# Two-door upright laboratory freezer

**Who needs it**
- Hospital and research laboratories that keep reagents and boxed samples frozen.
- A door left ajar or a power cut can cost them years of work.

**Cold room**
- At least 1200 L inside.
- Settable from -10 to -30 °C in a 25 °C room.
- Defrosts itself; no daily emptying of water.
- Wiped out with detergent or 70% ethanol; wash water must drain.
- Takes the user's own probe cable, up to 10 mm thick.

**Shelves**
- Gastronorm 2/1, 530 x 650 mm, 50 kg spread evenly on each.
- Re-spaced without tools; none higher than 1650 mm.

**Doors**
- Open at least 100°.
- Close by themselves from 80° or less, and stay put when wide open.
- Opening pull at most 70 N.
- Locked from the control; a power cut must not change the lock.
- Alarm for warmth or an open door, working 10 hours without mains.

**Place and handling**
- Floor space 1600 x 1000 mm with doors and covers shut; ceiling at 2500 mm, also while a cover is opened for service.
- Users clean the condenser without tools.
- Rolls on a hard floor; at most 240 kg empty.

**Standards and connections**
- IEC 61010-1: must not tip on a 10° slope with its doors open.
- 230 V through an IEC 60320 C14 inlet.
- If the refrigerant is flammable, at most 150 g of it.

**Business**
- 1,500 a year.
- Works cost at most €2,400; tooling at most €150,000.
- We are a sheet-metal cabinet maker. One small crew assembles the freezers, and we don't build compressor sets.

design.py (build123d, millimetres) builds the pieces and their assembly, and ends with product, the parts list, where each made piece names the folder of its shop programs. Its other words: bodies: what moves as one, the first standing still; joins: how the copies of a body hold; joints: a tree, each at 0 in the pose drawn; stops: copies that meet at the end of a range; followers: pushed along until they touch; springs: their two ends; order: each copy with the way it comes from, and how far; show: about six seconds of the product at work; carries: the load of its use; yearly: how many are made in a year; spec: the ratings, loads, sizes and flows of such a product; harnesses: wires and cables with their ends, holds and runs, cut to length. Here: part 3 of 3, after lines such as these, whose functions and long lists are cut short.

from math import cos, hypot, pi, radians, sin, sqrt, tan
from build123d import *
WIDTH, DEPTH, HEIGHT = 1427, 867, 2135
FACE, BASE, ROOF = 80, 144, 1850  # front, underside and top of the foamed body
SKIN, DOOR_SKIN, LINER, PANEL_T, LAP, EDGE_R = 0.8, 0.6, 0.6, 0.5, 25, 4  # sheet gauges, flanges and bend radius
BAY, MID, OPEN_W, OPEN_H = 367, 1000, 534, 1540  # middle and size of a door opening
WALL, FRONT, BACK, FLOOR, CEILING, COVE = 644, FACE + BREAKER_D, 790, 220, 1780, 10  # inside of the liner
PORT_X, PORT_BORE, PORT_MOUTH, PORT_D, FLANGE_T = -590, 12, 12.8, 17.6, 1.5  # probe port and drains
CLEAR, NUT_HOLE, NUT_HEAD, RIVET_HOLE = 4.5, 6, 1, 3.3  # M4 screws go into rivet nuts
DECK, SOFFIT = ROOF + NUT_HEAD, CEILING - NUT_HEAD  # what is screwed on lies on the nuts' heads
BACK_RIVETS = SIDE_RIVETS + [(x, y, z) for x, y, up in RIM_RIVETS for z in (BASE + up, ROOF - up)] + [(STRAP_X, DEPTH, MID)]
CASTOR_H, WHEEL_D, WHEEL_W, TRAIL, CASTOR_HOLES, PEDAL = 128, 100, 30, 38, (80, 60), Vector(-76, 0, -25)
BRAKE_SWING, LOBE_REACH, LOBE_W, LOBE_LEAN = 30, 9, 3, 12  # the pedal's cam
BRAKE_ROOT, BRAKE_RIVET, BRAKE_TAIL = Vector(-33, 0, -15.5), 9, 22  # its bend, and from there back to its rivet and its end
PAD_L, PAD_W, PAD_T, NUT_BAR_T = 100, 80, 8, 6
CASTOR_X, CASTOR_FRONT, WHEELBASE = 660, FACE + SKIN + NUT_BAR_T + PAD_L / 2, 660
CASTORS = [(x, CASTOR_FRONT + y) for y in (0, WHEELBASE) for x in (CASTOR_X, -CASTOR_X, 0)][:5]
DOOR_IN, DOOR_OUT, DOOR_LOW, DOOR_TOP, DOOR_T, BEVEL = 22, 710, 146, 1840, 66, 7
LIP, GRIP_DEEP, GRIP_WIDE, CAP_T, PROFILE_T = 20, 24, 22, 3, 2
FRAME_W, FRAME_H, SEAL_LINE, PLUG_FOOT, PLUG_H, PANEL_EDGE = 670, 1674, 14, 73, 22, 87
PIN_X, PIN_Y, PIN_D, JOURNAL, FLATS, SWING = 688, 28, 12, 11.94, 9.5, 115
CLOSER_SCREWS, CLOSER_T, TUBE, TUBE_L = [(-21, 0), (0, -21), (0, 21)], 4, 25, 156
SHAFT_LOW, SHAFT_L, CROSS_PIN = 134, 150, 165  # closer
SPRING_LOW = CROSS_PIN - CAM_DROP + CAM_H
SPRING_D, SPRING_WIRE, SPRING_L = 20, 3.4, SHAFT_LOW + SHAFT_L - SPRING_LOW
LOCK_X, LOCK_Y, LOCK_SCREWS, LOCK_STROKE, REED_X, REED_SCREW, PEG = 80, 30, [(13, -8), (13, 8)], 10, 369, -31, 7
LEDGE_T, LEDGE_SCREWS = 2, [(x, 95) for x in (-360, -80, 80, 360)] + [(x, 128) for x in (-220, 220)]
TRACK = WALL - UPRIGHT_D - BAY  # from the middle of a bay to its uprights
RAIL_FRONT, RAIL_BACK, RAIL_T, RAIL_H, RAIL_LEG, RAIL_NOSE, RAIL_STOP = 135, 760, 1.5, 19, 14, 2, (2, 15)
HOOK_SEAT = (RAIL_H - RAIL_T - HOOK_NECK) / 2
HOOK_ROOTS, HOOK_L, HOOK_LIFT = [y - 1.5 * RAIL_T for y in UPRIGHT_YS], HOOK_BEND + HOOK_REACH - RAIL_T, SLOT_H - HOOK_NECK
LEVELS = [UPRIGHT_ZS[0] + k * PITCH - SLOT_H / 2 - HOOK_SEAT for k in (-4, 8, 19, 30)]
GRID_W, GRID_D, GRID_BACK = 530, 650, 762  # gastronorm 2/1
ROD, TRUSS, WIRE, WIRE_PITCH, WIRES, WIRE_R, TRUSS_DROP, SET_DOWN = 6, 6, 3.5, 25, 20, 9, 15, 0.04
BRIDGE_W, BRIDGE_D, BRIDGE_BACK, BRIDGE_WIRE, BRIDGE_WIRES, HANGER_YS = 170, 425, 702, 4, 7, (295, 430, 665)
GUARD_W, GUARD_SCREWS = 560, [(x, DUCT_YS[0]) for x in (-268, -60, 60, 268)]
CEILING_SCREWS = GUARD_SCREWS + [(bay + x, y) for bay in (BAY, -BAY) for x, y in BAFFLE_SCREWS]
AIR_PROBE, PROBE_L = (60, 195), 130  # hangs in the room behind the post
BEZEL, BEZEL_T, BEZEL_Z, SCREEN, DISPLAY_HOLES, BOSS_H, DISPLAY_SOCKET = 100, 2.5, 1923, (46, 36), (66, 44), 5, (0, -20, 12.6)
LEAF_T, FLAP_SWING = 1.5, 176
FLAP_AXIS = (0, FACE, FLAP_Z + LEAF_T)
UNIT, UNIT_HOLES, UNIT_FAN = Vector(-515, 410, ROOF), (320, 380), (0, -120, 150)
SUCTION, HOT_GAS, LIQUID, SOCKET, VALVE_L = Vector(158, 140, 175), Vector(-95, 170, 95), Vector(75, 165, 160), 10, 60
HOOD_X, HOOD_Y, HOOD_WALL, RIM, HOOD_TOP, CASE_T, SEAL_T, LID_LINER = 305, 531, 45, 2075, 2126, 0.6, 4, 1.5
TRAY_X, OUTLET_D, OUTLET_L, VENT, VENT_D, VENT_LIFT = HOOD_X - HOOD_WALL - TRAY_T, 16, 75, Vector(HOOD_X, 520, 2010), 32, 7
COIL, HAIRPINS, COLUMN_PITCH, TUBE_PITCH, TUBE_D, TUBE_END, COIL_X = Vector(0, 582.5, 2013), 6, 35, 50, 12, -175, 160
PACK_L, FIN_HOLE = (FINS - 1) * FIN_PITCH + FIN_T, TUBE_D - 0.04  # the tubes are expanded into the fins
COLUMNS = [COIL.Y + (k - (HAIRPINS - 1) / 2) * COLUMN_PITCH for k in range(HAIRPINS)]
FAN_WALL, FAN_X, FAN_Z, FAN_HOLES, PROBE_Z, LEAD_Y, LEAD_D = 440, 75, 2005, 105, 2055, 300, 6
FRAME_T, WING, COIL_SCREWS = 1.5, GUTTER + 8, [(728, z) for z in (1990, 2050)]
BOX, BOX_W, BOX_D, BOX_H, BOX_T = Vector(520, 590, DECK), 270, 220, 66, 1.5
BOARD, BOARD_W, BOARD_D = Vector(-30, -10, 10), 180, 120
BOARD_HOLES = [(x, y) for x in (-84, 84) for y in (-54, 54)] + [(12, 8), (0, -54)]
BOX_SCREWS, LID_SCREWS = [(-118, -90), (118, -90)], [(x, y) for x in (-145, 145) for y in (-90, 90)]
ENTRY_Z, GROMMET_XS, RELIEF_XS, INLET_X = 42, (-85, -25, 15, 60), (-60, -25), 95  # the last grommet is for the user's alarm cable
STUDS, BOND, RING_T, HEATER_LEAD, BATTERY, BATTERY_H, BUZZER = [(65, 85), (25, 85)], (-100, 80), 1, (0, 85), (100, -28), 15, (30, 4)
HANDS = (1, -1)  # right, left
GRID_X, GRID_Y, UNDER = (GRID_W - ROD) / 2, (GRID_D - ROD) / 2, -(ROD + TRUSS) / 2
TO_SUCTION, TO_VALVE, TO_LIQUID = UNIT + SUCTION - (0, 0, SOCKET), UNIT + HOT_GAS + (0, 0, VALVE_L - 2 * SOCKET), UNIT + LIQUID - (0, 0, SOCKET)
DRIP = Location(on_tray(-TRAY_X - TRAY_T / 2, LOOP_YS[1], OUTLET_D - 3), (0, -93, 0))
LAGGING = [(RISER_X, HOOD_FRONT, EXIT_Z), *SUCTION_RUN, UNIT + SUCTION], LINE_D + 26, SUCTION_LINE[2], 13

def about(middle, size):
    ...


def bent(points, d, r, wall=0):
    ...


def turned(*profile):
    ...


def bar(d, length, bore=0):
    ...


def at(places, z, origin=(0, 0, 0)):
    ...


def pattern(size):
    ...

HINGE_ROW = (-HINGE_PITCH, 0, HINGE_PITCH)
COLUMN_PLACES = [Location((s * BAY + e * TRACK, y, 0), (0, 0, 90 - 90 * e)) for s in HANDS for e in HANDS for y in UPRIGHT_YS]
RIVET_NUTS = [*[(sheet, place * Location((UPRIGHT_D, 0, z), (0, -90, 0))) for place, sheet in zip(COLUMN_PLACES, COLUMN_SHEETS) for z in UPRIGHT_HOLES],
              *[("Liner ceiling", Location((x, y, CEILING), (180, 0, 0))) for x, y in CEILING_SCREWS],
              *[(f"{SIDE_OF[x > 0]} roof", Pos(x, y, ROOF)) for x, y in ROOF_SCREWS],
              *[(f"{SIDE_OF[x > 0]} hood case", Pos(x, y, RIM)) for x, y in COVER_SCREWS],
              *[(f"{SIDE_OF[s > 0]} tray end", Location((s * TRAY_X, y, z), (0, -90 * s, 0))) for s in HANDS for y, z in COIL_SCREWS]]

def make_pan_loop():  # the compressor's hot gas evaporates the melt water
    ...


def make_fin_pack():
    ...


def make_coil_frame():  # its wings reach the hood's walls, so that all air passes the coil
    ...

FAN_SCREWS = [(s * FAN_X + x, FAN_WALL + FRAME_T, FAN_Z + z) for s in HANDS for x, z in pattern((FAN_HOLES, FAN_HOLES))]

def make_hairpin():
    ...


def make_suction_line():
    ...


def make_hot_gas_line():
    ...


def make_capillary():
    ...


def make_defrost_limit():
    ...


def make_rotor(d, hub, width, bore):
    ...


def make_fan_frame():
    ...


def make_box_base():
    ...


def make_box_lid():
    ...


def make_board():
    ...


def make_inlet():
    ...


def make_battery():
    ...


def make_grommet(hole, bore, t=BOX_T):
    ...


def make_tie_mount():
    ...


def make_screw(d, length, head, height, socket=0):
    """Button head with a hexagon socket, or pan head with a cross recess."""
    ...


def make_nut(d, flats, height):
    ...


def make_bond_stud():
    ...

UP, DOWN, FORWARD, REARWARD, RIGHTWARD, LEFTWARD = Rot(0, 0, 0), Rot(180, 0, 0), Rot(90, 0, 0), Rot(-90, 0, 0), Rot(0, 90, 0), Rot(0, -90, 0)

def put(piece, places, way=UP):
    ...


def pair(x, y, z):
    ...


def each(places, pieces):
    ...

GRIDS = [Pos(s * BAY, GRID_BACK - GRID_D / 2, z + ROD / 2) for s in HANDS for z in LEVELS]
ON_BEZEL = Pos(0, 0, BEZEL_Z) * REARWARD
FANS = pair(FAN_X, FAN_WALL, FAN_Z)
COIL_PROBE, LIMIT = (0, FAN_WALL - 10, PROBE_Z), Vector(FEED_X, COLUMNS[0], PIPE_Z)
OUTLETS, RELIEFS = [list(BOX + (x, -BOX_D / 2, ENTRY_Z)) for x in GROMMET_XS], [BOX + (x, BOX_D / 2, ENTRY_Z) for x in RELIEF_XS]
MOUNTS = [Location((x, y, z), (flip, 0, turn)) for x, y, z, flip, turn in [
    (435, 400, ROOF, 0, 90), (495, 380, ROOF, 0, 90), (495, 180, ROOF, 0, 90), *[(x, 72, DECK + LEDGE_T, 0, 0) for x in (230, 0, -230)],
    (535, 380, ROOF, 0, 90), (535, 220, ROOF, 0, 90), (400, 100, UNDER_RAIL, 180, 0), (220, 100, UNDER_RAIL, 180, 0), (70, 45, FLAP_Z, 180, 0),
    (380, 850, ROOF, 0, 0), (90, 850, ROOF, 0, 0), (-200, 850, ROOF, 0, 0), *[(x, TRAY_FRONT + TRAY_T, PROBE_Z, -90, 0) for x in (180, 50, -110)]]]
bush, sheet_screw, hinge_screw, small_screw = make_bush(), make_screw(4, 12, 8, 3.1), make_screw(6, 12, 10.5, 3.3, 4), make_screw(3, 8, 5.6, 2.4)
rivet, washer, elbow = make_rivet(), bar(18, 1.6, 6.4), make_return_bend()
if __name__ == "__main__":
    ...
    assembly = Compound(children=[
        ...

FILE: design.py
        Pos() * make_pan_loop(),  # Pan loop
        Pos() * make_coil_frame(),  # Coil frame
        *[place * Pos(0, 0, NUT_HEAD + FRAME_T) * sheet_screw for sheet, place in RIVET_NUTS if "tray" in sheet],  # Coil screw
        Pos(COIL) * Plane.YZ.offset(-PACK_L / 2).location * make_fin_pack(),  # Fin pack
        *put(make_hairpin(), [(TUBE_END, y, COIL.Z) for y in COLUMNS], FORWARD),  # Hairpin
        *put(elbow, [(TUBE_END + SOCKET, y + COLUMN_PITCH / 2, about(COIL.Z, TUBE_PITCH)[k % 2]) for k, y in enumerate(COLUMNS[:-1])], Rot(0, 0, 180)),  # Return bend
        Pos() * make_suction_line(),  # Suction line
        Pos() * bent(*LAGGING),  # Suction lagging
        Pos() * make_hot_gas_line(),  # Hot gas line
        Pos() * make_capillary(),  # Capillary
        Pos(LIMIT) * make_defrost_limit(),  # Defrost limit
        *put(make_fan_frame(), FANS, FORWARD),  # Fan frame
        *put(make_rotor(114, 44, 18, 4.1), pair(FAN_X, FAN_WALL - 13.3, FAN_Z), FORWARD),  # Fan rotor
        *put(make_screw(4, 30, 8, 3.1), [(x, FAN_WALL - 25, z) for x, _, z in FAN_SCREWS], FORWARD),  # Fan screw
        *put(turned((2, -0.9), (2.7, -0.9), (2.7, 0), (3.95, 0), (3.95, 2), (2, 2)), FAN_SCREWS, REARWARD),  # Fan nut
        Pos(0, FAN_WALL, PROBE_Z) * FORWARD * make_grommet(8, 4),  # Probe grommet
        *[place * make_grommet(8, 4, 1) for place in (Pos(*AIR_PROBE, ROOF), Pos(*AIR_PROBE, CEILING) * DOWN)],  # Air grommet
        Pos(COIL_PROBE) * REARWARD * bar(4, PROBE_L),  # Probe
        Pos(*AIR_PROBE, ROOF + 12) * DOWN * bar(4, PROBE_L),  # Probe

        Pos(BOX) * make_box_base(),  # Box base
        Pos(BOX) * make_box_lid(),  # Box lid
        *put(sheet_screw, at(BOX_SCREWS, BOX_T, BOX)),  # Box screw
        *put(sheet_screw, at(LID_SCREWS, BOX_T + SKIN, BOX)),  # Lid screw
        *put(bar(4.2, BOARD.Z, 3), at(BOARD_HOLES, -BOARD.Z, BOX + BOARD)),  # Standoff
        Pos(BOX + BOARD) * make_board(),  # Control board
        *put(small_screw, at(BOARD_HOLES, 1.6, BOX + BOARD)),  # Board screw
        *put(bar(4, 12), at(STUDS, 0, BOX)),  # Earth stud
        Pos(BOX + (*BOND, -NUT_HEAD)) * make_bond_stud(),  # Bond stud
        *put(make_nut(4, 7, 5), [BOX + (*STUDS[0], BOX_T + RING_T), BOX + (*STUDS[1], BOX_T + 3 * RING_T), BOX + (*BOND, RING_T)]),  # Earth nut
        Pos(BOX + (INLET_X, BOX_D / 2, ENTRY_Z)) * REARWARD * make_inlet(),  # Mains inlet
        Pos(BOX + (*BATTERY, BOX_T)) * make_battery(),  # Battery
        Pos(BOX + (*HEATER_LEAD, -NUT_HEAD)) * make_grommet(8, 5, 1),  # Small grommet
        *put(make_grommet(16, 12), OUTLETS, FORWARD),  # Grommet
        *put(make_grommet(12, 6), RELIEFS, REARWARD),  # Strain relief
        *each(MOUNTS, [make_tie_mount()]),  # Tie mount
    ])


# ---- The product

def n(piece, count, batch=0):
    """The names of the copies in one batch of so many."""
    return [f"{piece}-{batch * count + k + 1}" for k in range(count)]


def made(material, finish, *names):
    return {name: {"folder": name.lower().replace(" ", "_"), "material": material, "finish": finish} for name in names}


def bought(what, *names, **more):
    return {name: {"bought": what, **more} for name in names}


def unit(what, *parts):
    return {name: {"bought": what, "material": material, "finish": finish, "grams": grams} for name, material, finish, grams in parts}


def tapped(d, pitch, places, depth, male=False):
    return [{"male": male, "d": d, "pitch": pitch, "from": list(p), "to": list(Vector(p) + depth)} for p in places]


def nuts(*sheets):
    return [f"Rivet nut-{k + 1}" for k, (sheet, _) in enumerate(RIVET_NUTS) if sheet in sheets]


def joined(how, first, *others):
    return [[other, first, how] for other in others]


def step(copies, way=None, travel=40, **more):
    return {"put": [copies] if isinstance(copies, str) else copies, **({"from": way, "travel": travel} if way else {}), **more}


def group(name, *steps):
    return {"group": name, "steps": list(steps)}


def joint(name, kind, on, place, axis, **more):
    return {"name": name, "type": kind, "on": on, "moves": name, "at": list(place), "axis": axis, **more}


ABOVE, BELOW, AHEAD, BEHIND, RIGHT, LEFT = [0, 0, 1], [0, 0, -1], [0, -1, 0], [0, 1, 0], [1, 0, 0], [-1, 0, 0]
WHITE, ZINC, STAINLESS = "white paint", "zinc steel", "stainless steel"
BRAKED, PLAIN = "swivel castor with brake, 100 x 30 nylon, narrow fork, 200 kg", "swivel castor, 100 x 30 nylon, narrow fork, 200 kg"

pieces = {
    **made("steel DC01", WHITE, "Right floor", "Left floor", "Right side", "Left side", "Right roof", "Left roof", "Back", "Post skin",
           "Top cap", "Right bottom cap", "Left bottom cap", "Fascia", "Tie rail", "Lock ledge"),
    **made("stainless steel 304", STAINLESS, "Liner floor", "Liner walls", "Liner ceiling", "Post channel", "Rear stile", "Upright", "Right rail", "Left rail",
           "Right baffle", "Left baffle", "Fan guard", "Door panel", "Earth strap"),
    **made("structural steel S355", WHITE, "Grid frame", "Grid truss", "Grid guard", "Grid bar", "Grid wire", "Bridge hanger", "Bridge bar", "Bridge wire"),
    **made("mild steel S235", ZINC, "Castor backing", "Hinge backing", "Unit backing", "Right bracket", "Left bracket", "Closer tube", "Top hinge"),
    **made("structural steel S355", ZINC, "Bracket plate", "Closer plate", "Door stop"),
    **made("stainless steel 303", STAINLESS, "Closer shaft", "Top pin"),
    **made("galvanised steel DX51D", ZINC, "Floor strip", "Roof strip", "Floor channel", "Right hood case", "Left hood case", "Hood cover", "Box base", "Box lid"),
    # the foam is rigid closed-cell polyurethane of 40 kg/m3
    **made("foam", "#e6d9a8 plastic", "Cabinet foam", "Post foam", "Right door foam", "Left door foam", "Hood foam", "Lid foam"),
    **made("PVC", "white plastic", "Long breaker", "Short breaker", "Air duct", "Drain sleeve", "Port sleeve", "Door grip", "Long door frame", "Short door frame"),
    **made("TPE", "#e4e4e4 plastic", "Long gasket", "Short gasket"),
    **made("silicone", "white plastic", "Plug"),
    **made("ABS", "black plastic", "Lid liner", "Bezel"),
    **made("PP", "black plastic", "Water pan", "Overflow spout"),
    **made("copper", "copper", "Hairpin", "Return bend", "Suction line", "Hot gas line", "Capillary", "Pan loop"),
    **made("aluminium 5052-H32", "aluminium", "Coil frame", "Drip tray", "Right tray end", "Left tray end", "Drain pipe", "Castor spacer"),
    **made("aluminium 5052-H32", WHITE, "Door skin"),
    **made("aluminium 1050-H14", "aluminium", "Fin pack"),
    **made("alloy steel 42CrMo4", "blackened steel", "Right cam", "Left cam"),
    **made("spring steel", "blackened steel", "Closer spring"),
    **made("FR4", "green plastic", "Control board"),
    **unit(BRAKED, ("Braked castor plate", ZINC, ZINC, 295), ("Braked castor fork", ZINC, ZINC, 384), ("Braked castor wheel", "PA6", "white plastic", 169), ("Brake pedal", ZINC, "dark grey paint", 43),
           ("Brake leaf", "spring steel", "blackened steel", 19), ("Brake pad", "rubber NBR", "black rubber", 3)),
    **unit(PLAIN, ("Castor plate", ZINC, ZINC, 295), ("Castor fork", ZINC, ZINC, 304), ("Castor wheel", "PA6", "white plastic", 169)),
    **unit("low refrigeration condensing unit R290 with hot-gas tee, suction accumulator and fan guard, 230 V, 430 W", ("Condenser", ZINC, ZINC, 8550), ("Condenser fan", "aluminium", "aluminium", 138),
           ("Compressor", "mild steel S235", "black paint", 11000), ("Unit pipes", "copper", "copper", 950)),
    **unit("refrigerant solenoid valve, shut at rest, 10 mm solder ends, 230 V 8 W, double insulated", ("Hot gas valve", "brass", "brass", 260)),
    **unit("sealed low-temperature fan 120 x 25, 12 V 3.6 W", ("Fan frame", "PBT-GF30", "black plastic", 100), ("Fan rotor", "PBT-GF30", "black plastic", 60)),
    **unit("bistable solenoid bolt, two coils 7 to 12 V 3 W, stroke 10, latched by a magnet at both ends", ("Lock body", ZINC, ZINC, 140), ("Lock bolt", "steel", "blackened steel", 16)),
    **unit("weld-on lift-off hinge 24 x 44 x 1.5", ("Pin leaf", "mild steel S235", WHITE, 9), ("Socket leaf", "mild steel S235", WHITE, 8)),
    **unit("reed switch with leads", ("Reed switch", "PA6", "black plastic", 10)),
    **unit("touch display module 2.4 inch, serial, 5 V 0.45 W", ("Display", "glass", "#202428 plastic", 30)),
    **unit("NTC temperature probe 10k, 4 x 130, with leads", ("Probe", STAINLESS, STAINLESS, 9)),
    **unit("sealed bimetal defrost limit thermostat with pipe clip 10 and leads, opens at 45 C", ("Defrost limit", STAINLESS, STAINLESS, 15)),
    **unit("two-way pressure relief valve for freezers, bore 20, opens at 50 Pa, with self-limiting heater 12 V 3 W and leads",
           ("Relief valve", "PA6", "white plastic", 40), ("Relief disc", "PA6", "white plastic", 1)),
    **unit("silicone drain elbow with duckbill, for 16 mm pipe", ("Drain valve", "silicone", "black rubber", 8)),
    **unit("self-adhesive soft closed-cell EPDM foam tape 46 x 4", ("Hood seal", "foam", "black rubber", 40)),
    **unit("self-adhesive heating cable 230 V 45 W, self-limiting, with earth braid and cold lead", ("Frame heater", "silicone", "white plastic", 180)),
    **unit("NiMH battery pack 8.4 V 2 Ah with leads", ("Battery", "PVC", "blue plastic", 200)),
    **unit("IEC appliance inlet C14, 10 A, with fuse, snap-in, 1.5 mm panel", ("Mains inlet", "PA6", "black plastic", 17)),
    **unit("flexible magnet strip 10 x 3 x 1656", ("Long magnet strip", "rubber", "black rubber", 175)),
    **unit("flexible magnet strip 10 x 3 x 652", ("Short magnet strip", "rubber", "black rubber", 67)),
    **unit("flanged plain bush 12 x 14 x 9, flange 20, plastic", ("Upper bush", "acetal (POM)", "dark grey plastic", 1)),
    **unit("wrapped steel-backed PTFE bearing 12 x 14 x 9, collar 20", ("Lower bush", "steel", "steel", 4)),
    **unit("self-adhesive foam pipe insulation tape", ("Suction lagging", "foam", "black rubber", 30)),
    **unit("hardened dowel pin 5 m6 x 20, steel, ISO 8734", ("Cross pin", "hardened steel, 60 HRC", "ground steel", 3.08)),
    **unit("nylon distance sleeve 4.3 x 8 x 7", ("Upright sleeve", "PA6", "white plastic", 0.3)),
    **unit("closed-end blind rivet nut M4, flat head, sheet 0.5-2, stainless A2", ("Rivet nut", STAINLESS, STAINLESS, 2)),
    **bought("closed-end blind rivet 3.2 x 6, ISO 15976, zinc steel", "Floor rivet", "Roof rivet", "Back rivet", material="mild steel", finish=ZINC, grams=0.6, set=True),
    **bought("closed-end blind rivet 3.2 x 6, ISO 15976, white head", "Post rivet", material="mild steel", finish=WHITE, grams=0.6, set=True),
    **unit("weld stud M4 x 12, ISO 13918 PT, steel 4.8, copper plated", ("Bond stud", "mild steel S235", "copper plated steel", 1.04)),
    **unit("self-adhesive cable tie mount 19 x 19", ("Tie mount", "ABS", "white plastic", 1)),
    **bought("rubber grommet for an 8 mm hole, 8 x 4, 1.5 mm panel", "Probe grommet", material="rubber", finish="black rubber", flexible=True),
    **bought("rubber grommet for an 8 mm hole, 8 x 4, 1 mm panel", "Air grommet", material="rubber", finish="white plastic", flexible=True),
    **bought("rubber grommet for an 8 mm hole, 8 x 5, 1 mm panel", "Small grommet", material="rubber", finish="black rubber", flexible=True),
    **bought("rubber grommet for a 16 mm hole, 16 x 12, 1.5 mm panel", "Grommet", material="rubber", finish="black rubber", flexible=True),
    **bought("rubber strain relief bush for a 12 mm hole, 6 mm cable", "Strain relief", material="rubber", finish="black rubber", flexible=True),
    **bought("MAGNET 10x3", "Switch magnet"),
    # screws from M5 up have a locking patch on the thread
    **bought("ISO4017 M8x30", "Castor bolt"),
    **bought("ISO4017 M8x12", "Unit bolt"),
    **bought("ISO7380 M6x12", "Bracket screw", "Seat screw", "Hub screw", "Pin screw", "Top hinge screw", finish=ZINC),
    **bought("ISO7380 M5x8", "Pedal screw", finish=ZINC),
    **bought("ISO7380 M5x12", "Closer screw", finish=ZINC),
    **bought("ISO7045 M3x8", "Sensor screw", "Board screw"),
    **bought("ISO7045 M4x20", "Upright screw", finish=STAINLESS),
    **bought("ISO7045 M4x12", "Ceiling screw", "Rail screw", "Ledge screw", "Case screw", "Coil screw", "Box screw", "Lid screw", finish=STAINLESS),
    **bought("ISO7045 M4x30", "Fan screw", finish=STAINLESS),
    **unit("pan head screw DIN 7985 M4 x 60, stainless A2", ("Cover screw", STAINLESS, STAINLESS, 6)),
    **bought("TAPPING 2.2x6.5", "Display screw"),
    **bought("large or penny washer ISO7093 M6, 18 x 1.6, zinc steel", "Seat washer", "Hub washer", material=ZINC, finish=ZINC),
    **bought("ISO7089 M12", "Thrust washer"),
    **bought("STANDOFF M3x10", "Standoff"),
    **bought("STUD M4x12", "Earth stud"),
    **bought("CLINCH M4", "Fan nut", finish=STAINLESS),
    **bought("ISO10511 M4", "Earth nut", finish=STAINLESS),
    **bought("ISO4032 M4", "Rail nut", finish="steel"),
    **bought("ISO4032 M5", "Closer nut", finish="steel"),
}
for name, threads in {
    "Castor backing": tapped(8, 1.25, at(pattern(CASTOR_HOLES), 0), (0, 0, PAD_T)),
    "Hinge backing": tapped(6, 1, [(x, 0, 0) for x in HINGE_ROW], (0, 0, NUT_BAR_T)),
    "Rivet nut": tapped(4, 0.7, [(0, 0, -5.5)], (0, 0, -7)),
    "Bond stud": tapped(4, 0.7, [(0, 0, 2)], (0, 0, 10), male=True),
    "Cover screw": tapped(4, 0.7, [(0, 0, -20)], (0, 0, -40), male=True),
    "Lock body": tapped(3, 0.5, at(LOCK_SCREWS, 0), (0, 0, 8)),
    "Reed switch": tapped(3, 0.5, [(REED_SCREW, 0, 0)], (0, 0, 8)),
}.items():
    pieces[name]["threads"] = threads

SHELL = ["Right floor-1", "Left floor-1", "Right side-1", "Left side-1", "Right roof-1", "Left roof-1", "Back-1"]
SLEEVES = n("Air duct", 4) + n("Drain sleeve", 2) + ["Port sleeve-1"]

CASES, TRAY_ENDS = [[f"{hand} {piece}-1" for hand in ("Right", "Left")] for piece in ("hood case", "tray end")]
MOUNTED_ON = ["Right roof-1"] * 3 + ["Lock ledge-1"] * 3 + ["Right roof-1"] * 2 + ["Tie rail-1"] * 2 + ["Fascia-1", "Right roof-1", "Right roof-1", "Left roof-1"] + ["Drip tray-1"] * 3
bodies = {"cabinet": [], "fascia": ["Fascia-1", "Bezel-1", "Display-1", "Tie mount-11", *n("Socket leaf", 2), *n("Display screw", 4)],
          "condenser fan": ["Condenser fan-1"], "port plug": ["Plug-3"], "relief": ["Relief disc-1"]}
joins = [
    # the foam bonds to all that it meets; seams, backing plates and door caps are taped until it does
    *joined("glue", "Cabinet foam-1", *SHELL, *SLEEVES, "Liner floor-1", "Liner walls-1", "Liner ceiling-1", "Post foam-1", *n("Castor backing", 5), *n("Hinge backing", 4),
            *n("Unit backing", 2), *n("Floor channel", 2), *n("Short breaker", 4), "Long breaker-2", "Long breaker-3", "Frame heater-1"),
    *joined("glue", "Post foam-1", "Post skin-1", "Post channel-1", "Long breaker-1", "Long breaker-4"),
    *[[f"Floor channel-{k}", other, "glue"] for k in (1, 2) for other in (SHELL[k - 1], f"Castor backing-{k}", f"Castor backing-{k + 3}")], ["Castor backing-3", "Floor strip-1", "glue"],
    *joined("glue", "Right roof-1", "Hinge backing-3"), *joined("glue", "Left roof-1", "Hinge backing-4", *n("Unit backing", 2)),
    *joined("glue", "Frame heater-1", *SHELL[:6], "Post skin-1"),
    # polyurethane sealant makes the room watertight
    *joined("glue", "Liner floor-1", "Short breaker-2", "Short breaker-4", *n("Drain sleeve", 2)), *joined("glue", "Liner ceiling-1", "Short breaker-1", "Short breaker-3", *SLEEVES[:4]),
    *joined("glue", "Liner walls-1", "Long breaker-2", "Long breaker-3", "Port sleeve-1"), *joined("glue", "Post channel-1", "Long breaker-1", "Long breaker-4"),
    ["Bond stud-1", "Right roof-1", "weld"], ["Liner walls-1", "Earth strap-1", "weld"],
    *joined("weld", "Liner walls-1", "Liner floor-1", "Liner ceiling-1", "Rear stile-1"),  # TIG seams and tacks
    *[[f"Hinge backing-{k}", f"Castor backing-{k}", "weld"] for k in (1, 2)],
    *[[f"Rivet nut-{k + 1}", f"{sheet}-1", "crimp"] for k, (sheet, _) in enumerate(RIVET_NUTS)],
    *[[nut, f"Tie rail-{k + 1}", "weld"] for k in (0, 1) for nut in n("Rail nut", 2, k)],
    *joined("weld", "Post channel-1", "Liner floor-1", "Liner ceiling-1"),
    *[[f"Plug-{k}", f"Drain sleeve-{k}", "press"] for k in (1, 2)],
    *joined("weld", "Tie rail-1", *n("Pin leaf", 2)), *joined("weld", "Fascia-1", *n("Socket leaf", 2)),  # spot welds
    *joined("glue", "Fascia-1", "Bezel-1"),
    *joined("press", "Fin pack-1", *n("Hairpin", HAIRPINS)),  # laced loose, then expanded into the collars
    *[[f"Return bend-{k}", f"Hairpin-{k + i}", "solder"] for k in range(1, HAIRPINS) for i in (0, 1)],  # all pipe joints are torch brazed
    *joined("solder", "Suction line-1", "Hairpin-1", "Unit pipes-1", "Capillary-1"), *joined("solder", "Hot gas line-1", f"Hairpin-{HAIRPINS}", "Capillary-1", "Hot gas valve-1"),
    *joined("solder", "Unit pipes-1", "Capillary-1", "Hot gas valve-1", "Pan loop-1"),
    *joined("weld", "Drip tray-1", *TRAY_ENDS), ["Drain pipe-1", TRAY_ENDS[1], "weld"], ["Drain valve-1", "Drain pipe-1", "press"],
    *joined("glue", "Hood foam-1", *CASES, *TRAY_ENDS, *SHELL[4:6], *SLEEVES[:4], "Drip tray-1", "Hood seal-1"), *joined("glue", CASES[0], CASES[1], "Relief valve-1"),
    *joined("glue", "Lid foam-1", "Hood cover-1", "Lid liner-1"),
    ["Water pan-1", "Left roof-1", "rests"], ["Overflow spout-1", "Water pan-1", "weld"],  # the loop keeps the pan in its place
    ["Suction lagging-1", "Suction line-1", "glue"], ["Defrost limit-1", "Suction line-1", "snap"],
    *joined("press", "Coil frame-1", *n("Fan nut", 8)), ["Probe grommet-1", "Coil frame-1", "snap"], ["Probe-1", "Probe grommet-1", "press"],
    *joined("snap", "Right roof-1", "Air grommet-1", "Small grommet-1"), ["Air grommet-2", "Liner ceiling-1", "snap"], *joined("press", "Probe-2", *n("Air grommet", 2)),
    *joined("press", "Box base-1", *n("Standoff", 6), *n("Earth stud", 2)),  # self-clinching
    ["Battery-1", "Box base-1", "glue"],  # on hook-and-loop tape
    *joined("snap", "Box base-1", "Mains inlet-1", *n("Grommet", 4), *n("Strain relief", 2)),
    *[[mount, on, "glue"] for mount, on in zip(n("Tie mount", len(MOUNTS)), MOUNTED_ON)],
]
joints = [
    joint("fascia", "hinge", "cabinet", FLAP_AXIS, LEFT, range=[0, FLAP_SWING], holds_by="hand"),  # or laid right back, where its weight keeps it
    joint("condenser fan", "hinge", "cabinet", UNIT + UNIT_FAN, BEHIND),
    joint("relief", "slide", "cabinet", VENT, LEFT, range=[-VENT_LIFT, VENT_LIFT], holds_by="load"),
    joint("port plug", "slide", "cabinet", (PORT_X, DEPTH, MID), BEHIND, range=[0, 20], loose=True, holds_by=["Plug-3", "Port sleeve-1"]),
]
stops = [{"joint": "fascia", "at": 0, "between": ["Fascia-1", "Right side-1"]}, {"joint": "fascia", "at": FLAP_SWING, "between": ["Fascia-1", "Rail screw-1"]}]
followers, springs, frame_steps, door_steps, rail_steps, shelf_steps, castor_steps = [], [], [], [], [], [], []

for i, (s, hand) in enumerate(zip(HANDS, ("Right", "Left"))):
    k, door, cam = i + 1, f"{hand.lower()} door", f"{hand.lower()} cam"
    foam, cap, bracket = f"{hand} door foam-1", f"{hand} bottom cap-1", f"{hand} bracket-1"
    breakers, frames, gaskets, strips = [n(f"Long {p}", 2, i) + n(f"Short {p}", 2, i) for p in ("breaker", "door frame", "gasket", "magnet strip")]
    foamed = [f"{p}-{k}" for p in ("Door skin", "Door grip", "Top cap", "Door panel")] + [cap, *frames]
    bodies[door] = [*foamed, foam, *gaskets, *strips, f"Switch magnet-{k}", f"Closer plate-{k}", f"Closer tube-{k}", f"Lower bush-{k}", f"Upper bush-{k}",
                    *n("Closer screw", 3, i), *n("Closer nut", 3, i)]
    bodies |= {cam: [f"{hand} cam-1"], f"bolt {k}": [f"Lock bolt-{k}"], f"fan {k}": [f"Fan rotor-{k}"], f"brake {k}": [f"Brake pedal-{k}"]}
    joins += [*joined("glue", foam, *foamed), *joined("glue", f"Door skin-{k}", cap, f"Top cap-{k}"), *joined("glue", f"Top cap-{k}", f"Switch magnet-{k}"),
              *[[a, b, "weld"] for ring in (breakers, gaskets) for a in ring[:2] for b in ring[2:]],  # hot-plate welded mitres
              *[[a, b, "press"] for a, b in zip(gaskets, frames)],  # the gasket's barbed dart snaps into the groove
              [f"Closer tube-{k}", f"Closer plate-{k}", "weld"], *joined("weld", bracket, f"Bracket plate-{k}", f"Door stop-{k}"), *joined("weld", cap, *n("Closer nut", 3, i)),
              [f"Lower bush-{k}", f"Closer plate-{k}", "press"], [f"Upper bush-{k}", f"Top cap-{k}", "press"], [f"Cross pin-{k}", f"Closer shaft-{k}", "press"]]
    joints += [joint(door, "hinge", "cabinet", (s * PIN_X, PIN_Y, DOOR_LOW), [0, 0, s], range=[0, SWING]),
               joint(cam, "slide", door, (s * PIN_X, PIN_Y, CROSS_PIN), ABOVE, range=[0, 12]),
               joint(f"bolt {k}", "slide", "cabinet", (s * LOCK_X, LOCK_Y, ROOF), BELOW, range=[0, LOCK_STROKE], holds_by=[f"Lock bolt-{k}", f"Lock body-{k}"]),  # by its magnet, without current
               joint(f"fan {k}", "hinge", "cabinet", FANS[i], BEHIND)]
    stops += [{"joint": door, "at": 0, "between": [gaskets[2], f"{hand} roof-1"]}, {"joint": door, "at": SWING, "between": [f"Closer plate-{k}", f"Door stop-{k}"]}]
    followers += [{"joint": cam, "between": [f"{hand} cam-1", f"Cross pin-{k}"], "toward": -1}]
    springs += [{"copy": f"Closer spring-{k}", "from": [cam, [s * PIN_X, PIN_Y, SPRING_LOW]], "to": ["cabinet", [s * PIN_X, PIN_Y, SPRING_LOW + SPRING_L]]}]
    frame_steps += [group(f"breaker {k}", step(breakers[:2]), step(breakers[2], ABOVE), step(breakers[3], BELOW)), step(f"@breaker {k}", AHEAD)]
    door_steps += [
        group(f"gasket {k}", step(gaskets[:2], BEHIND), step(strips[:2], ABOVE, FRAME_H),
              *[move for j, way in ((2, ABOVE), (3, BELOW)) for move in (group(gaskets[j], step(gaskets[j]), step(strips[j], RIGHT, FRAME_W)), step("@" + gaskets[j], way))]),
        group(f"spindle {k}", step(f"Closer shaft-{k}"), step(f"Cross pin-{k}", RIGHT),
              *[step(c, ABOVE, SHAFT_L) for c in (f"{hand} cam-1", f"Closer spring-{k}", f"Seat washer-{k}", f"Seat screw-{k}")]),
        group(f"closer {k}", step(f"Closer plate-{k}"), step(f"Closer tube-{k}", ABOVE), step(f"Lower bush-{k}", BELOW), step(f"@spindle {k}", ABOVE, TUBE_L + 24)),
        group(f"cap {k}", step(cap), step(n("Closer nut", 3, i), ABOVE)),
        group(door, step(f"Door skin-{k}"), step(f"Door grip-{k}", BEHIND, 70), step(f"Top cap-{k}", ABOVE), step(f"@cap {k}", BELOW), step(f"Switch magnet-{k}", ABOVE),
              step(f"Door panel-{k}", BEHIND), step(frames[:2], BEHIND), step(frames[2:], BEHIND), step(foam, in_place="poured"), step(f"@gasket {k}", BEHIND),
              step(f"Upper bush-{k}", ABOVE), step(f"@closer {k}", BELOW, TUBE_L + 14), step(n("Closer screw", 3, i), BELOW)),
        group(f"bracket {k}", step(bracket), step(f"Bracket plate-{k}", BEHIND), step(f"Door stop-{k}", ABOVE)),
        step(f"@bracket {k}", AHEAD, 90), step(n("Bracket screw", 3, i) + [f"Pedal screw-{k}"], AHEAD), step(f"Thrust washer-{k}", ABOVE),
        step("@" + door, path=[[0, 0, 7.5], [0, -150, 0]]), step(f"Hub washer-{k}", BELOW, 10), step(f"Hub screw-{k}", BELOW, 14),
        group(f"top hinge {k}", step(f"Top hinge-{k}"), step(f"Top pin-{k}", BELOW), step(f"Pin screw-{k}", ABOVE)),
        step(f"@top hinge {k}", path=[[0, 0, 20], [0, -200, 0]]), step(n("Top hinge screw", 3, i), ABOVE)]

for i, (x, y) in enumerate(CASTORS):
    kind, k = ("Braked castor", i + 1) if i < 2 else ("Castor", i - 1)
    parts, swivel = [f"{kind} {p}-{k}" for p in ("plate", "fork", "wheel")], f"swivel {i + 1}"
    bodies |= {swivel: [parts[1]], f"wheel {i + 1}": [parts[2]]}
    joints += [joint(swivel, "hinge", "cabinet", (x, y, CASTOR_H), ABOVE), joint(f"wheel {i + 1}", "hinge", swivel, (x, y - TRAIL, WHEEL_D / 2), RIGHT)]
    if i < 2:
        pedal, leaf, pad = [f"Brake {p}-{k}" for p in ("pedal", "leaf", "pad")]
        parts += [pedal, leaf, pad]
        bodies[f"shoe {k}"] = [leaf, pad]
        joints += [joint(f"brake {k}", "hinge", swivel, (x, y + PEDAL.X, CASTOR_H + PEDAL.Z), RIGHT, range=[0, BRAKE_SWING], holds_by=[pedal, leaf]),
                   joint(f"shoe {k}", "hinge", swivel, (x, y + BRAKE_ROOT.X, CASTOR_H + BRAKE_ROOT.Z), RIGHT, range=[0, 4], flexes=leaf)]
        stops += [{"joint": f"brake {k}", "at": end, "between": [pedal, parts[1]]} for end in (0, BRAKE_SWING)]
        followers += [{"joint": f"shoe {k}", "between": [leaf, pedal], "toward": -1}]
    castor_steps += [step(parts, BELOW), *[step(n("Castor bolt", 2, 2 * i + j), path=[[0, 0, -32], [-40 * s, 0, 0], [0, 0, -CASTOR_H]]) for j, s in enumerate(HANDS)]]

for i in range(len(LEVELS)):
    carriers, wires = n("Bridge hanger", len(HANGER_YS), i) + n("Bridge bar", 2, i), n("Bridge wire", BRIDGE_WIRES, i)
    joins += [[w, c, "weld"] for w in wires for c in carriers]
    bodies[f"bridge {i + 1}"] = carriers + wires
    joints += [joint(f"bridge {i + 1}", "slide", "cabinet", (0, HANGER_YS[0], LEVELS[i]), ABOVE, range=[0, 25], loose=True)]
    shelf_steps += [group(f"bridge {i + 1}", step(carriers), step(wires, ABOVE)), step(f"@bridge {i + 1}", path=[[0, 0, 25], [0, -40, 0], [BAY, 0, 0], [0, -700, 0]])]

for i, place in enumerate(GRIDS):
    grid, frame, bars, wires = f"grid {i + 1}", f"Grid frame-{i + 1}", n("Grid bar", 2, i), n("Grid wire", WIRES, i)
    opened = {"right door" if i < 4 else "left door": SWING}
    bodies[grid] = [frame, *bars, *n("Grid truss", 2, i), f"Grid guard-{i + 1}", *wires]
    joins += joined("weld", *bodies[grid]) + [[w, b, "weld"] for w in wires for b in bars]  # resistance welded at each crossing
    joints += [joint(grid, "slide", "cabinet", place.position, AHEAD, range=[0, GRID_D], comes_out=True, after=opened)]
    for j, hand in enumerate(("Right", "Left")):  # a rail unhooks only at half lift, with its grid out
        rail, channel, column = f"{hand.lower()} rail {i + 1}", f"{hand} rail-{i + 1}", 4 * (i // 4) + 2 * j
        bodies[rail] = [channel]
        rail_steps += [step(channel, path=[[0, 0, HOOK_LIFT / 2], [-40 * HANDS[j], 0, 0], [0, -700, 0]])]
        joints += [joint(rail, "slide", "cabinet", COLUMN_PLACES[column].position + (0, 0, LEVELS[i % 4] + HOOK_SEAT), ABOVE, range=[0, HOOK_LIFT], lifts_off=True, after={**opened, grid: GRID_D})]
        stops += [{"joint": rail, "at": lift, "between": [channel, f"Upright-{2 * column + i % 4 // 2 + 1}"]} for lift in (0, HOOK_LIFT)]
    stops += [{"joint": grid, "at": 0, "between": [frame, f"Right rail-{i + 1}"]}]
    shelf_steps += [group(grid, step(frame), step(bars, ABOVE), step(n("Grid truss", 2, i), BELOW), step(wires, ABOVE), step(f"Grid guard-{i + 1}", ABOVE)), step("@" + grid, AHEAD, 700)]

order = [
    step(SHELL[:2]), step(["Floor strip-1", *n("Floor channel", 2)], ABOVE), step(n("Floor rivet", 6), BELOW),
    *[group(f"corner {k}", step(f"Castor backing-{k}"), step(f"Hinge backing-{k}", AHEAD)) for k in (1, 2)],
    step(n("Castor backing", 5)[2:], ABOVE), step("@corner 1", ABOVE), step("@corner 2", ABOVE), step("Post skin-1", AHEAD),
    group("roof", step(SHELL[4:6]), step(["Roof strip-1", *n("Hinge backing", 2, 1), *n("Unit backing", 2)], BELOW),
          step([*n("Roof rivet", 6), *nuts("Right roof", "Left roof"), "Bond stud-1", "Small grommet-1", "Air grommet-1"], ABOVE)),
    step("@roof", ABOVE), step(n("Post rivet", 4), AHEAD), step("Right side-1", RIGHT, 80), step("Left side-1", LEFT, 80), step("Frame heater-1", in_place="threaded"),
    *frame_steps[::2],
    group("liner", step("Liner floor-1"), step("Liner walls-1", ABOVE), step("Rear stile-1", AHEAD, 700), step("Post channel-1", AHEAD, 100), step("Liner ceiling-1", ABOVE),
          step("Earth strap-1", BEHIND), *[step(n("Rivet nut", 8, k), RIGHT if k % 2 else LEFT) for k in range(4)], step([*nuts("Liner ceiling"), "Air grommet-2"], BELOW), *frame_steps[1::2]),
    step("@liner", BEHIND, 800), step(SLEEVES[:4], ABOVE, 200), step(SLEEVES[4:6], path=[[0, 0, 120], [0, -400, 0]]), step(SLEEVES[6], AHEAD, 800),
    step("Back-1", BEHIND), step(n("Back rivet", len(BACK_RIVETS)), BEHIND),
    group("tray", step("Drip tray-1"), step(TRAY_ENDS[0], RIGHT), step(TRAY_ENDS[1], LEFT), step("Drain pipe-1", LEFT), step(nuts("Right tray end"), LEFT), step(nuts("Left tray end"), RIGHT)),
    step("@tray", ABOVE, 300), step(CASES[0], ABOVE, 300), step(CASES[1], path=[[-40, 0, 0], [0, 0, 300]]), step(n("Case screw", 4) + nuts("Right hood case", "Left hood case"), ABOVE),
    step(["Relief valve-1", "Relief disc-1"], RIGHT, 60), *[step(f"{hollow} foam-1", in_place="poured") for hollow in ("Cabinet", "Post", "Hood")],  # all in one fixture
    step(n("Castor spacer", 5), BELOW), *castor_steps, step("Probe-2", ABOVE, PROBE_L),
    group("pan", step("Water pan-1"), step("Overflow spout-1", BEHIND)), step("@pan", path=[[0, -30, 2], [0, -300, 0], [20, 0, 0], [0, 0, 300]]), step("Drain valve-1", LEFT),
    step(["Condenser-1", "Condenser fan-1", "Compressor-1", "Unit pipes-1"], ABOVE, 300), step(n("Unit bolt", 4), ABOVE, 14),
    step("Pan loop-1", path=[[0, SOCKET + 1, 0], [0, 0, 100]]), step("Hot gas valve-1", ABOVE),
    group("evaporator", step("Coil frame-1"), step(n("Fan nut", 8), BEHIND), step("Fin pack-1", ABOVE, 130), step(n("Hairpin", HAIRPINS), RIGHT, 320), step(n("Return bend", HAIRPINS - 1), LEFT),
          step("Hot gas line-1", path=[[-45, 0, 0], [0, 0, -200]]), step("Suction line-1", LEFT), step("Capillary-1", ABOVE), step("Defrost limit-1", AHEAD),
          *[step([f"Fan frame-{k}", f"Fan rotor-{k}"], AHEAD) for k in (1, 2)], step(n("Fan screw", 8), AHEAD), step("Probe grommet-1", AHEAD), step("Probe-1", AHEAD, PROBE_L)),
    step("@evaporator", ABOVE, 230), step(n("Coil screw", 2), LEFT), step(n("Coil screw", 2, 1), RIGHT), step("Suction lagging-1", in_place="wound"),
    group("control box", step("Box base-1"), step(n("Standoff", 6) + n("Earth stud", 2), BELOW), step(["Control board-1", "Battery-1"], ABOVE, 70),
          step(n("Board screw", 6), ABOVE), step(["Mains inlet-1", *n("Strain relief", 2)], BEHIND), step(n("Grommet", 4), AHEAD)),
    step("@control box", ABOVE, 300), step(n("Box screw", 2), ABOVE),
    step("Right baffle-1", path=[[0, 0, -10], [0, -800, 0]]), step("Left baffle-1", path=[[0, 0, -10], [0, -800, 0]]),
    step("Fan guard-1", path=[[-220, 0, -100], [0, -500, 0]], turn={"at": [-GUARD_W / 2, 0, CEILING], "axis": BEHIND, "angle": 60}),
    *[step(f"Ceiling screw-{k + 1}", path=[[0, 0, -30], [(BAY if x > 0 else -BAY) - x, 0, 0], [0, -800, 0]]) for k, (x, _) in enumerate(CEILING_SCREWS)],
    step(n("Plug", 2), ABOVE), step("Plug-3", BEHIND),
    *[step(n(piece, count, k), RIGHT if k % 2 else LEFT) for k in range(4) for piece, count in (("Upright sleeve", 8), ("Upright", 4), ("Upright screw", 8))],
    *rail_steps, *shelf_steps, *door_steps,
    group("ledge", step("Lock ledge-1"), *[step([f"Lock body-{k}", f"Lock bolt-{k}"], ABOVE) for k in (1, 2)], step(n("Reed switch", 2), ABOVE), step(n("Sensor screw", 6), BELOW)),
    step("@ledge", ABOVE, 300), step(n("Ledge screw", len(LEDGE_SCREWS)), ABOVE),
    *[step(mount, ABOVE) for mount, on in zip(n("Tie mount", len(MOUNTS)), MOUNTED_ON) if on not in ("Tie rail-1", "Fascia-1")],
    step("Hood seal-1", ABOVE), group("hood lid", step("Hood cover-1"), step("Lid liner-1", BELOW), step("Lid foam-1", in_place="poured")),
    step("@hood lid", path=[[0, 0, 4], [0, -20, 0], [0, 0, 60]]), step(n("Cover screw", 4), ABOVE, 70),
    group("front rail", step("Tie rail-1"), step(n("Pin leaf", 2), ABOVE), step(["Tie mount-9", "Tie mount-10", *n("Rail nut", 2)], BELOW)),
    group("rear rail", step("Tie rail-2"), step(n("Rail nut", 2, 1), BELOW)),
    step("@front rail", AHEAD, 60), step("@rear rail", BEHIND, 60), step(n("Rail screw", 4), ABOVE),
    group("fascia", step("Fascia-1"), step(n("Socket leaf", 2), BELOW), step("Tie mount-11", BELOW), step("Bezel-1", AHEAD), step("Display-1", BEHIND), step(n("Display screw", 4), BEHIND)),
    step("@fascia", path=[[13, 0, 0], [0, -100, 0]], turn={"at": FLAP_AXIS, "axis": LEFT, "angle": 45}),
    step(n("Earth nut", 3), ABOVE, 300), step("Box lid-1", ABOVE, 80), step(n("Lid screw", 4), ABOVE),
]


# ---- Wiring

def plug(ref, **more):
    return {"board": "Control board-1", "ref": ref, **more}


def end(on, place, out, by="lead", **more):
    return {"on": on, "by": by, "at": list(place), "out": out, **more}


def ties(lift, *numbers):
    return {f"t{k}": {"tie": f"Tie mount-{k}", "at": list((MOUNTS[k - 1] * Pos(0, 0, lift)).position), "along": list(Plane(MOUNTS[k - 1]).x_dir)} for k in numbers}


def leads(*units):
    """The wires from each unit to its own plug."""
    return [[net, f"{name} plug.{pin}", f"{name}.{k + 1}", f"AWG26 {colour}", amps] for name, amps, *cores in units for k, (pin, net, colour) in enumerate(cores)]


def plugs(**refs):
    return {f"{name} plug": plug(ref, keyed="by colour") for name, ref in refs.items()}


def mains(live, a, b, amps):
    return [[live, f"{a}.1", f"{b}.1", "0.75 mm2 brown", amps], ["N", f"{a}.2", f"{b}.2", "0.75 mm2 blue", amps]]


EARTH, TABS = "0.75 mm2 green-yellow", BOX + (INLET_X, BOX_D / 2 - 28, ENTRY_Z - 5)
FORKS = [{"fork": {"at": [x, y + 12, z], "along": BEHIND}} for x, y, z in OUTLETS]
harnesses = [
    {"name": "Mains", "after": "Box screw-2",
     "ends": {"inlet": end("Mains inlet-1", TABS, AHEAD, "spade 6.3", pins={"1": list(TABS + (-7, 0, 2)), "2": list(TABS + (7, 0, 2)), "3": list(TABS - (0, 0, 2))}),
              "plug": plug("J1", keyed="by colour"), "earth": end("Earth stud-1", BOX + (*STUDS[0], BOX_T), AHEAD, "ring M4", row=ABOVE)},
     "runs": [["inlet", 90, [590, 630, 1900], "plug"], ["inlet", 75, [603, 640, 1869], "earth"]],
     "wires": mains("L", "inlet", "plug", 4) + [["PE", "inlet.3", "earth.1", EARTH]]},
    {"name": "Heater", "after": "Box screw-2",
     "ends": {"plug": plug("J2", keyed="by colour", fitted_in_place=True), "heater": end("Frame heater-1", BOX + (*HEATER_LEAD, 12), ABOVE),
              "earth": end("Earth stud-2", BOX + (*STUDS[1], BOX_T), RIGHT, "ring M4", row=ABOVE, fitted_in_place=True)},
     "runs": [["plug", 90, [517, 652, 1903], "heater"], ["earth", 115, [568, 678, 1876], [542, 680, 1896], "heater"]],
     "wires": mains("L_FUSED", "plug", "heater", 0.2) + [["PE", "earth.1", "heater.3", EARTH]]},
    {"name": "Bond", "after": "Cover screw-4",
     "ends": {"box": end("Earth stud-2", BOX + (*STUDS[1], BOX_T + 2 * RING_T), [-0.7, 0.7, 0], "ring M4", row=ABOVE), "shell": end("Bond stud-1", BOX + BOND, RIGHT, "ring M4", row=ABOVE)},
     "runs": [["box", 120, [515, 691, 1858], [465, 676, 1858], "shell"]], "wires": [["PE", "box.1", "shell.1", EARTH]]},
    {"name": "Battery", "after": "Box screw-2",
     "ends": {**plugs(cells="J8"), "cells": end("Battery-1", BOX + (*BATTERY, BOX_T + BATTERY_H), ABOVE)},
     "runs": [["cells plug", 80, "cells"]], "wires": leads(("cells", 0.2, (1, "BAT", "red"), (2, "GND", "black")))},
    {"name": "Unit", "after": "Cover screw-4",  # the cables' bare ends are threaded out of the box, to screw terminals
     "ends": {"j3": plug("J3", keyed="by colour"), "j4": plug("J4", keyed="by colour"),
              "earth": end("Earth stud-2", BOX + (*STUDS[1], BOX_T + RING_T), [-0.7, -0.7, 0], "ring M4", row=ABOVE),
              **{f"s{k + 1}": {"by": "strip", "at": list(p - (0, 25, 0)), "along": BEHIND} for k, p in enumerate(RELIEFS)},
              "motor": end("Compressor-1", UNIT + (0, 148, 160), BEHIND, "screw"), "valve": end("Hot gas valve-1", UNIT + HOT_GAS + (0, 50, 20), BEHIND, "screw")},
     "holds": {**{f"r{k + 1}": {"by": f"Strain relief-{k + 1}", "at": list(p), "along": BEHIND} for k, p in enumerate(RELIEFS)}, **ties(9.5, 12, 13, 14)},
     "runs": [["j3", 65, "s1", 25, "r1", 205, [450, 805, 1868], "t12", 291, [235, 850, 1870], "t13", 291, [-55, 850, 1870], "t14", 545, [-320, 845, 1910], [-420, 805, 1950], [-505, 700, 1990], "motor"],
              ["j4", 65, "s2", 25, "r2", 245, [480, 820, 1868], "t12"], ["t14", 560, [-320, 850, 1900], [-470, 820, 1935], [-595, 740, 1960], "valve"],
              ["earth", 120, [515, 652, 1861], [475, 648, 1873], "s1"]],
     "wires": mains("L_COMP", "j3", "s1", 3.5) + mains("L_VALVE", "j4", "s2", 0.1) + [["PE", "earth.1", "s1.3", EARTH]],
     "cables": [{"kind": "3x0.75 mains cable", "d": 6, "from": "s1", "to": "motor", "cores": [["L_COMP", "1", "1", "brown", 3.5], ["N", "2", "2", "blue", 3.5], ["PE", "3", "3", "green-yellow", 0]]},
                {"kind": "2x0.75 mains cable", "d": 6, "from": "s2", "to": "valve", "cores": [["L_VALVE", "1", "1", "brown", 0.1], ["N", "2", "2", "blue", 0.1]]}]},
    {"name": "Evaporator", "after": "Tie mount-17",
     "ends": {**plugs(fan1="J5", fan2="J6", vent="J11", limit="J12", coil="J13"),
              **{f"fan{k + 1}": end(f"Fan frame-{k + 1}", Vector(p) + (40, -25, 55), AHEAD) for k, p in enumerate(FANS)},
              "coil": end("Probe-1", COIL_PROBE, AHEAD), "limit": end("Defrost limit-1", LIMIT - (0, 18), AHEAD), "vent": end("Relief valve-1", VENT + (10, 0, -22), RIGHT)},
     "holds": {**FORKS[0], **ties(6.5, 1, 15, 16, 17)},
     "runs": [*[[f"{name} plug", 65, "fork"] for name in ("fan1", "fan2", "vent", "limit", "coil")],
              {"via": ["fork", 105, OUTLETS[0], "t1", 455, [400, 310, 1960], *[[x, LEAD_Y, RIM - LEAD_D / 2] for x in (HOOD_X + 10, TRAY_X - 5)], "t15", 135, "t16"], "cover": "ties"},
              ["t1", 300, [420, 360, 1885], [375, 450, 1960], "vent"], ["t15", 175, [125, 330, 2058], "fan1"], ["t16", 190, [-25, 330, 2060], "fan2"], ["t16", 185, [5, 330, 2052], "coil"],
              ["t16", 165, "t17", 245, [-190, 350, 2045], "limit"]],
     "wires": leads(*[(f"fan{k}", 0.3, (1, "+12V_SAFE", "red"), (2, "FAN_LOW", "black")) for k in (1, 2)], ("vent", 0.25, (1, "+12V", "red"), (2, "GND", "black")),
                    ("limit", 0.7, (1, "+12V", "orange"), (4, "+12V_SAFE", "orange")), ("coil", 0.01, (1, "COIL", "white"), (2, "GND", "black")))},
    {"name": "Doors", "after": "Tie mount-17",
     "ends": {**plugs(air="J14", reed1="J15", reed2="J16", lock1="J17", lock2="J18"), "air": end("Probe-2", (*AIR_PROBE, ROOF + 12), ABOVE),
              **{f"lock{k + 1}": end(f"Lock body-{k + 1}", p, BEHIND) for k, p in enumerate(pair(LOCK_X, LOCK_Y + 14, DECK + 20))},
              **{f"reed{k + 1}": end(f"Reed switch-{k + 1}", p, BEHIND) for k, p in enumerate(pair(REED_X, LOCK_Y + 7, DECK + 7))}},
     "holds": {**FORKS[1], **ties(6.5, 2, 3, 4, 5, 6)},
     "runs": [*[[f"{name} plug", 65, "fork"] for name in ("air", "reed1", "reed2", "lock1", "lock2")],
              {"via": ["fork", 125, OUTLETS[1], "t2", 210, "t3", 315, [420, 115, 1864], "t4", 240, "t5"], "cover": "ties"},
              ["t5", 240, "t6", 165, "reed2"], ["t3", 205, [420, 85, 1862], "reed1"], ["t4", 180, "lock1"], ["t5", 100, "lock2"], ["t4", 240, [110, 150, 1890], "air"]],
     "wires": leads(*[(f"lock{k}", 0.25, (1, "VIN", "red"), (2, "LOCK_LOW", "black"), (3, "FREE_LOW", "violet")) for k in (1, 2)],
                    *[(f"reed{k}", 0.01, (1, net, "white"), (3, "GND", "black")) for k, net in ((1, "DOOR_R"), (2, "DOOR_L"))], ("air", 0.01, (1, "AIR", "grey"), (2, "GND", "black")))},
    {"name": "Display", "after": "@fascia",
     "ends": {"plug": plug("J7"), "screen": end("Display-1", (ON_BEZEL * Pos(DISPLAY_SOCKET)).position, BEHIND, "JST PH 4", row=RIGHT)},
     "holds": ties(6.5, 7, 8, 9, 10, 11),
     "runs": [{"via": ["plug", 180, OUTLETS[2], "t7", 165, "t8", 395, [510, 105, 2000], "t9", 190, "t10", 175, [145, 68, 2105], "t11", 240, [10, 45, 2060], "screen"], "cover": "sleeve"}],
     "wires": [[net, f"plug.{k + 1}", f"screen.{k + 1}", f"AWG26 flex {colour}", 0.1] for k, (net, colour) in enumerate([("+5V", "red"), ("TX", "yellow"), ("RX", "white"), ("GND", "black")])]},
]


def act(name, moved, grip, place, by, *curve):
    return {"act": name, "joint": moved, "from": curve[0][0], "to": curve[-1][0], "grip": grip, "at": list(place), "hold": "Right side-1", "by": by, "curve": curve, "source": "worked"}


PULLS = pair(DOOR_IN + GRIP_DEEP / 2, LIP + 2, 1200)
CLOSERS = [[f"Closer spring-{k}", [f"{hand} cam-1", f"Cross pin-{k}"]] for k, hand in ((1, "Right"), (2, "Left"))]
spec = {
    "size": [WIDTH, DEPTH, HEIGHT], "grams": 235700,
    "volts": 230, "watts": 490, "range_c": [-35, -9], "hot": {"Frame heater-1": 40, "Relief valve-1": 30, "Relief disc-1": 30},
    "flows": [{"of": "propane", "bar": 15, "in": list(TO_VALVE + (0, 0, 15)), "out": list(TO_SUCTION + (0, 0, 15)), "bore": 6},
              {"of": "propane", "bar": 15, "in": list(TO_LIQUID + (0, 0, 15)), "out": list(TO_SUCTION + (0, 0, 15)), "bore": 0.6},
              {"of": "water", "bar": 0, "in": list((DRIP * Pos(0, 0, 3)).position), "out": list((DRIP * Pos(0, 0, OUTLET_L - 3)).position), "bore": 12}],
    "wetted": ["Liner floor-1", "Liner walls-1", "Liner ceiling-1", "Door panel-1", "Plug-1"], "meets": ["water", "ethanol"],
    "mates": [],
    "acts": [
        act("press the brake pedal by foot", "brake 1", "Brake pedal-1", (CASTOR_X, 30, 97), [["Brake pedal-1", "Brake leaf-1"], ["Brake pad-1", "Braked castor wheel-1"]],
            (0, 7), (4, 15), (8, 76), (12, 96), (18, 67), (25, 3), (BRAKE_SWING, -16)),  # newtons at the tread
        *[act("door", door, f"Door grip-{i + 1}", PULLS[i], CLOSERS[i] + n("Long magnet strip", 2, i) + n("Short magnet strip", 2, i) + ["suction"],
              (0, 54), (1, 24), (3, 7), (88, 10), (92, 2), (100, 2), (103, -3), (SWING, 2)) for i, door in enumerate(("right door", "left door"))],
        act("drawer", "grid 3", "Grid frame-3", GRIDS[2].position + (100, -GRID_Y, 0), [["Grid frame-3", "Right rail-3"], ["Grid frame-3", "Left rail-3"]], (0, 8), (5, 6.5), (300, 6.5)),
        act("lift a rail off its hooks", "right rail 3", "Right rail-3", (BAY + TRACK - 8, 425, LEVELS[2] - RAIL_T), [], (0, 3.5), (HOOK_LIFT / 2, 3)),
        act("push the door off its rest", "right door", "Door skin-1", (100, 0, 1200), CLOSERS[0], (SWING, 2), (103, 7), (100, 2), (90, 2), (85, -4), (0, -3)),
        act("pull the port plug", "port plug", "Plug-3", (PORT_X, DEPTH + 4, MID), [["Plug-3", "Port sleeve-1"]], (0, 15), (11, 2), (20, 0)),
        act("lift the fascia", "fascia", "Fascia-1", (0, 0, ROOF), [], (0, 10), (60, 20), (90, 17)),
    ],
}

product = {
    "name": "Two-door laboratory freezer, 1400 L", "yearly": 1500,
    "pieces": pieces, "bodies": bodies, "joins": joins, "joints": joints, "stops": stops, "followers": followers, "springs": springs, "order": order,
    "harnesses": harnesses, "spec": spec,
    "carries": [{"on": n("Grid wire", WIRES, i), "newtons": 590} for i in range(len(GRIDS))],
    "show": [{"move": {"right door": SWING, "left door": SWING}, "seconds": 1.5}, {"move": {"grid 3": 300}, "seconds": 0.8}, {"move": {"grid 3": 0}, "seconds": 0.8},
             {"move": {"right door": 0, "left door": 0}, "seconds": 1.5}, {"move": {"bolt 1": LOCK_STROKE, "bolt 2": LOCK_STROKE, "fascia": 90}, "seconds": 0.8},
             {"move": {"condenser fan": 1080, "fan 1": 1080, "fan 2": 1080}, "seconds": 1.2, "steady": True}],
}
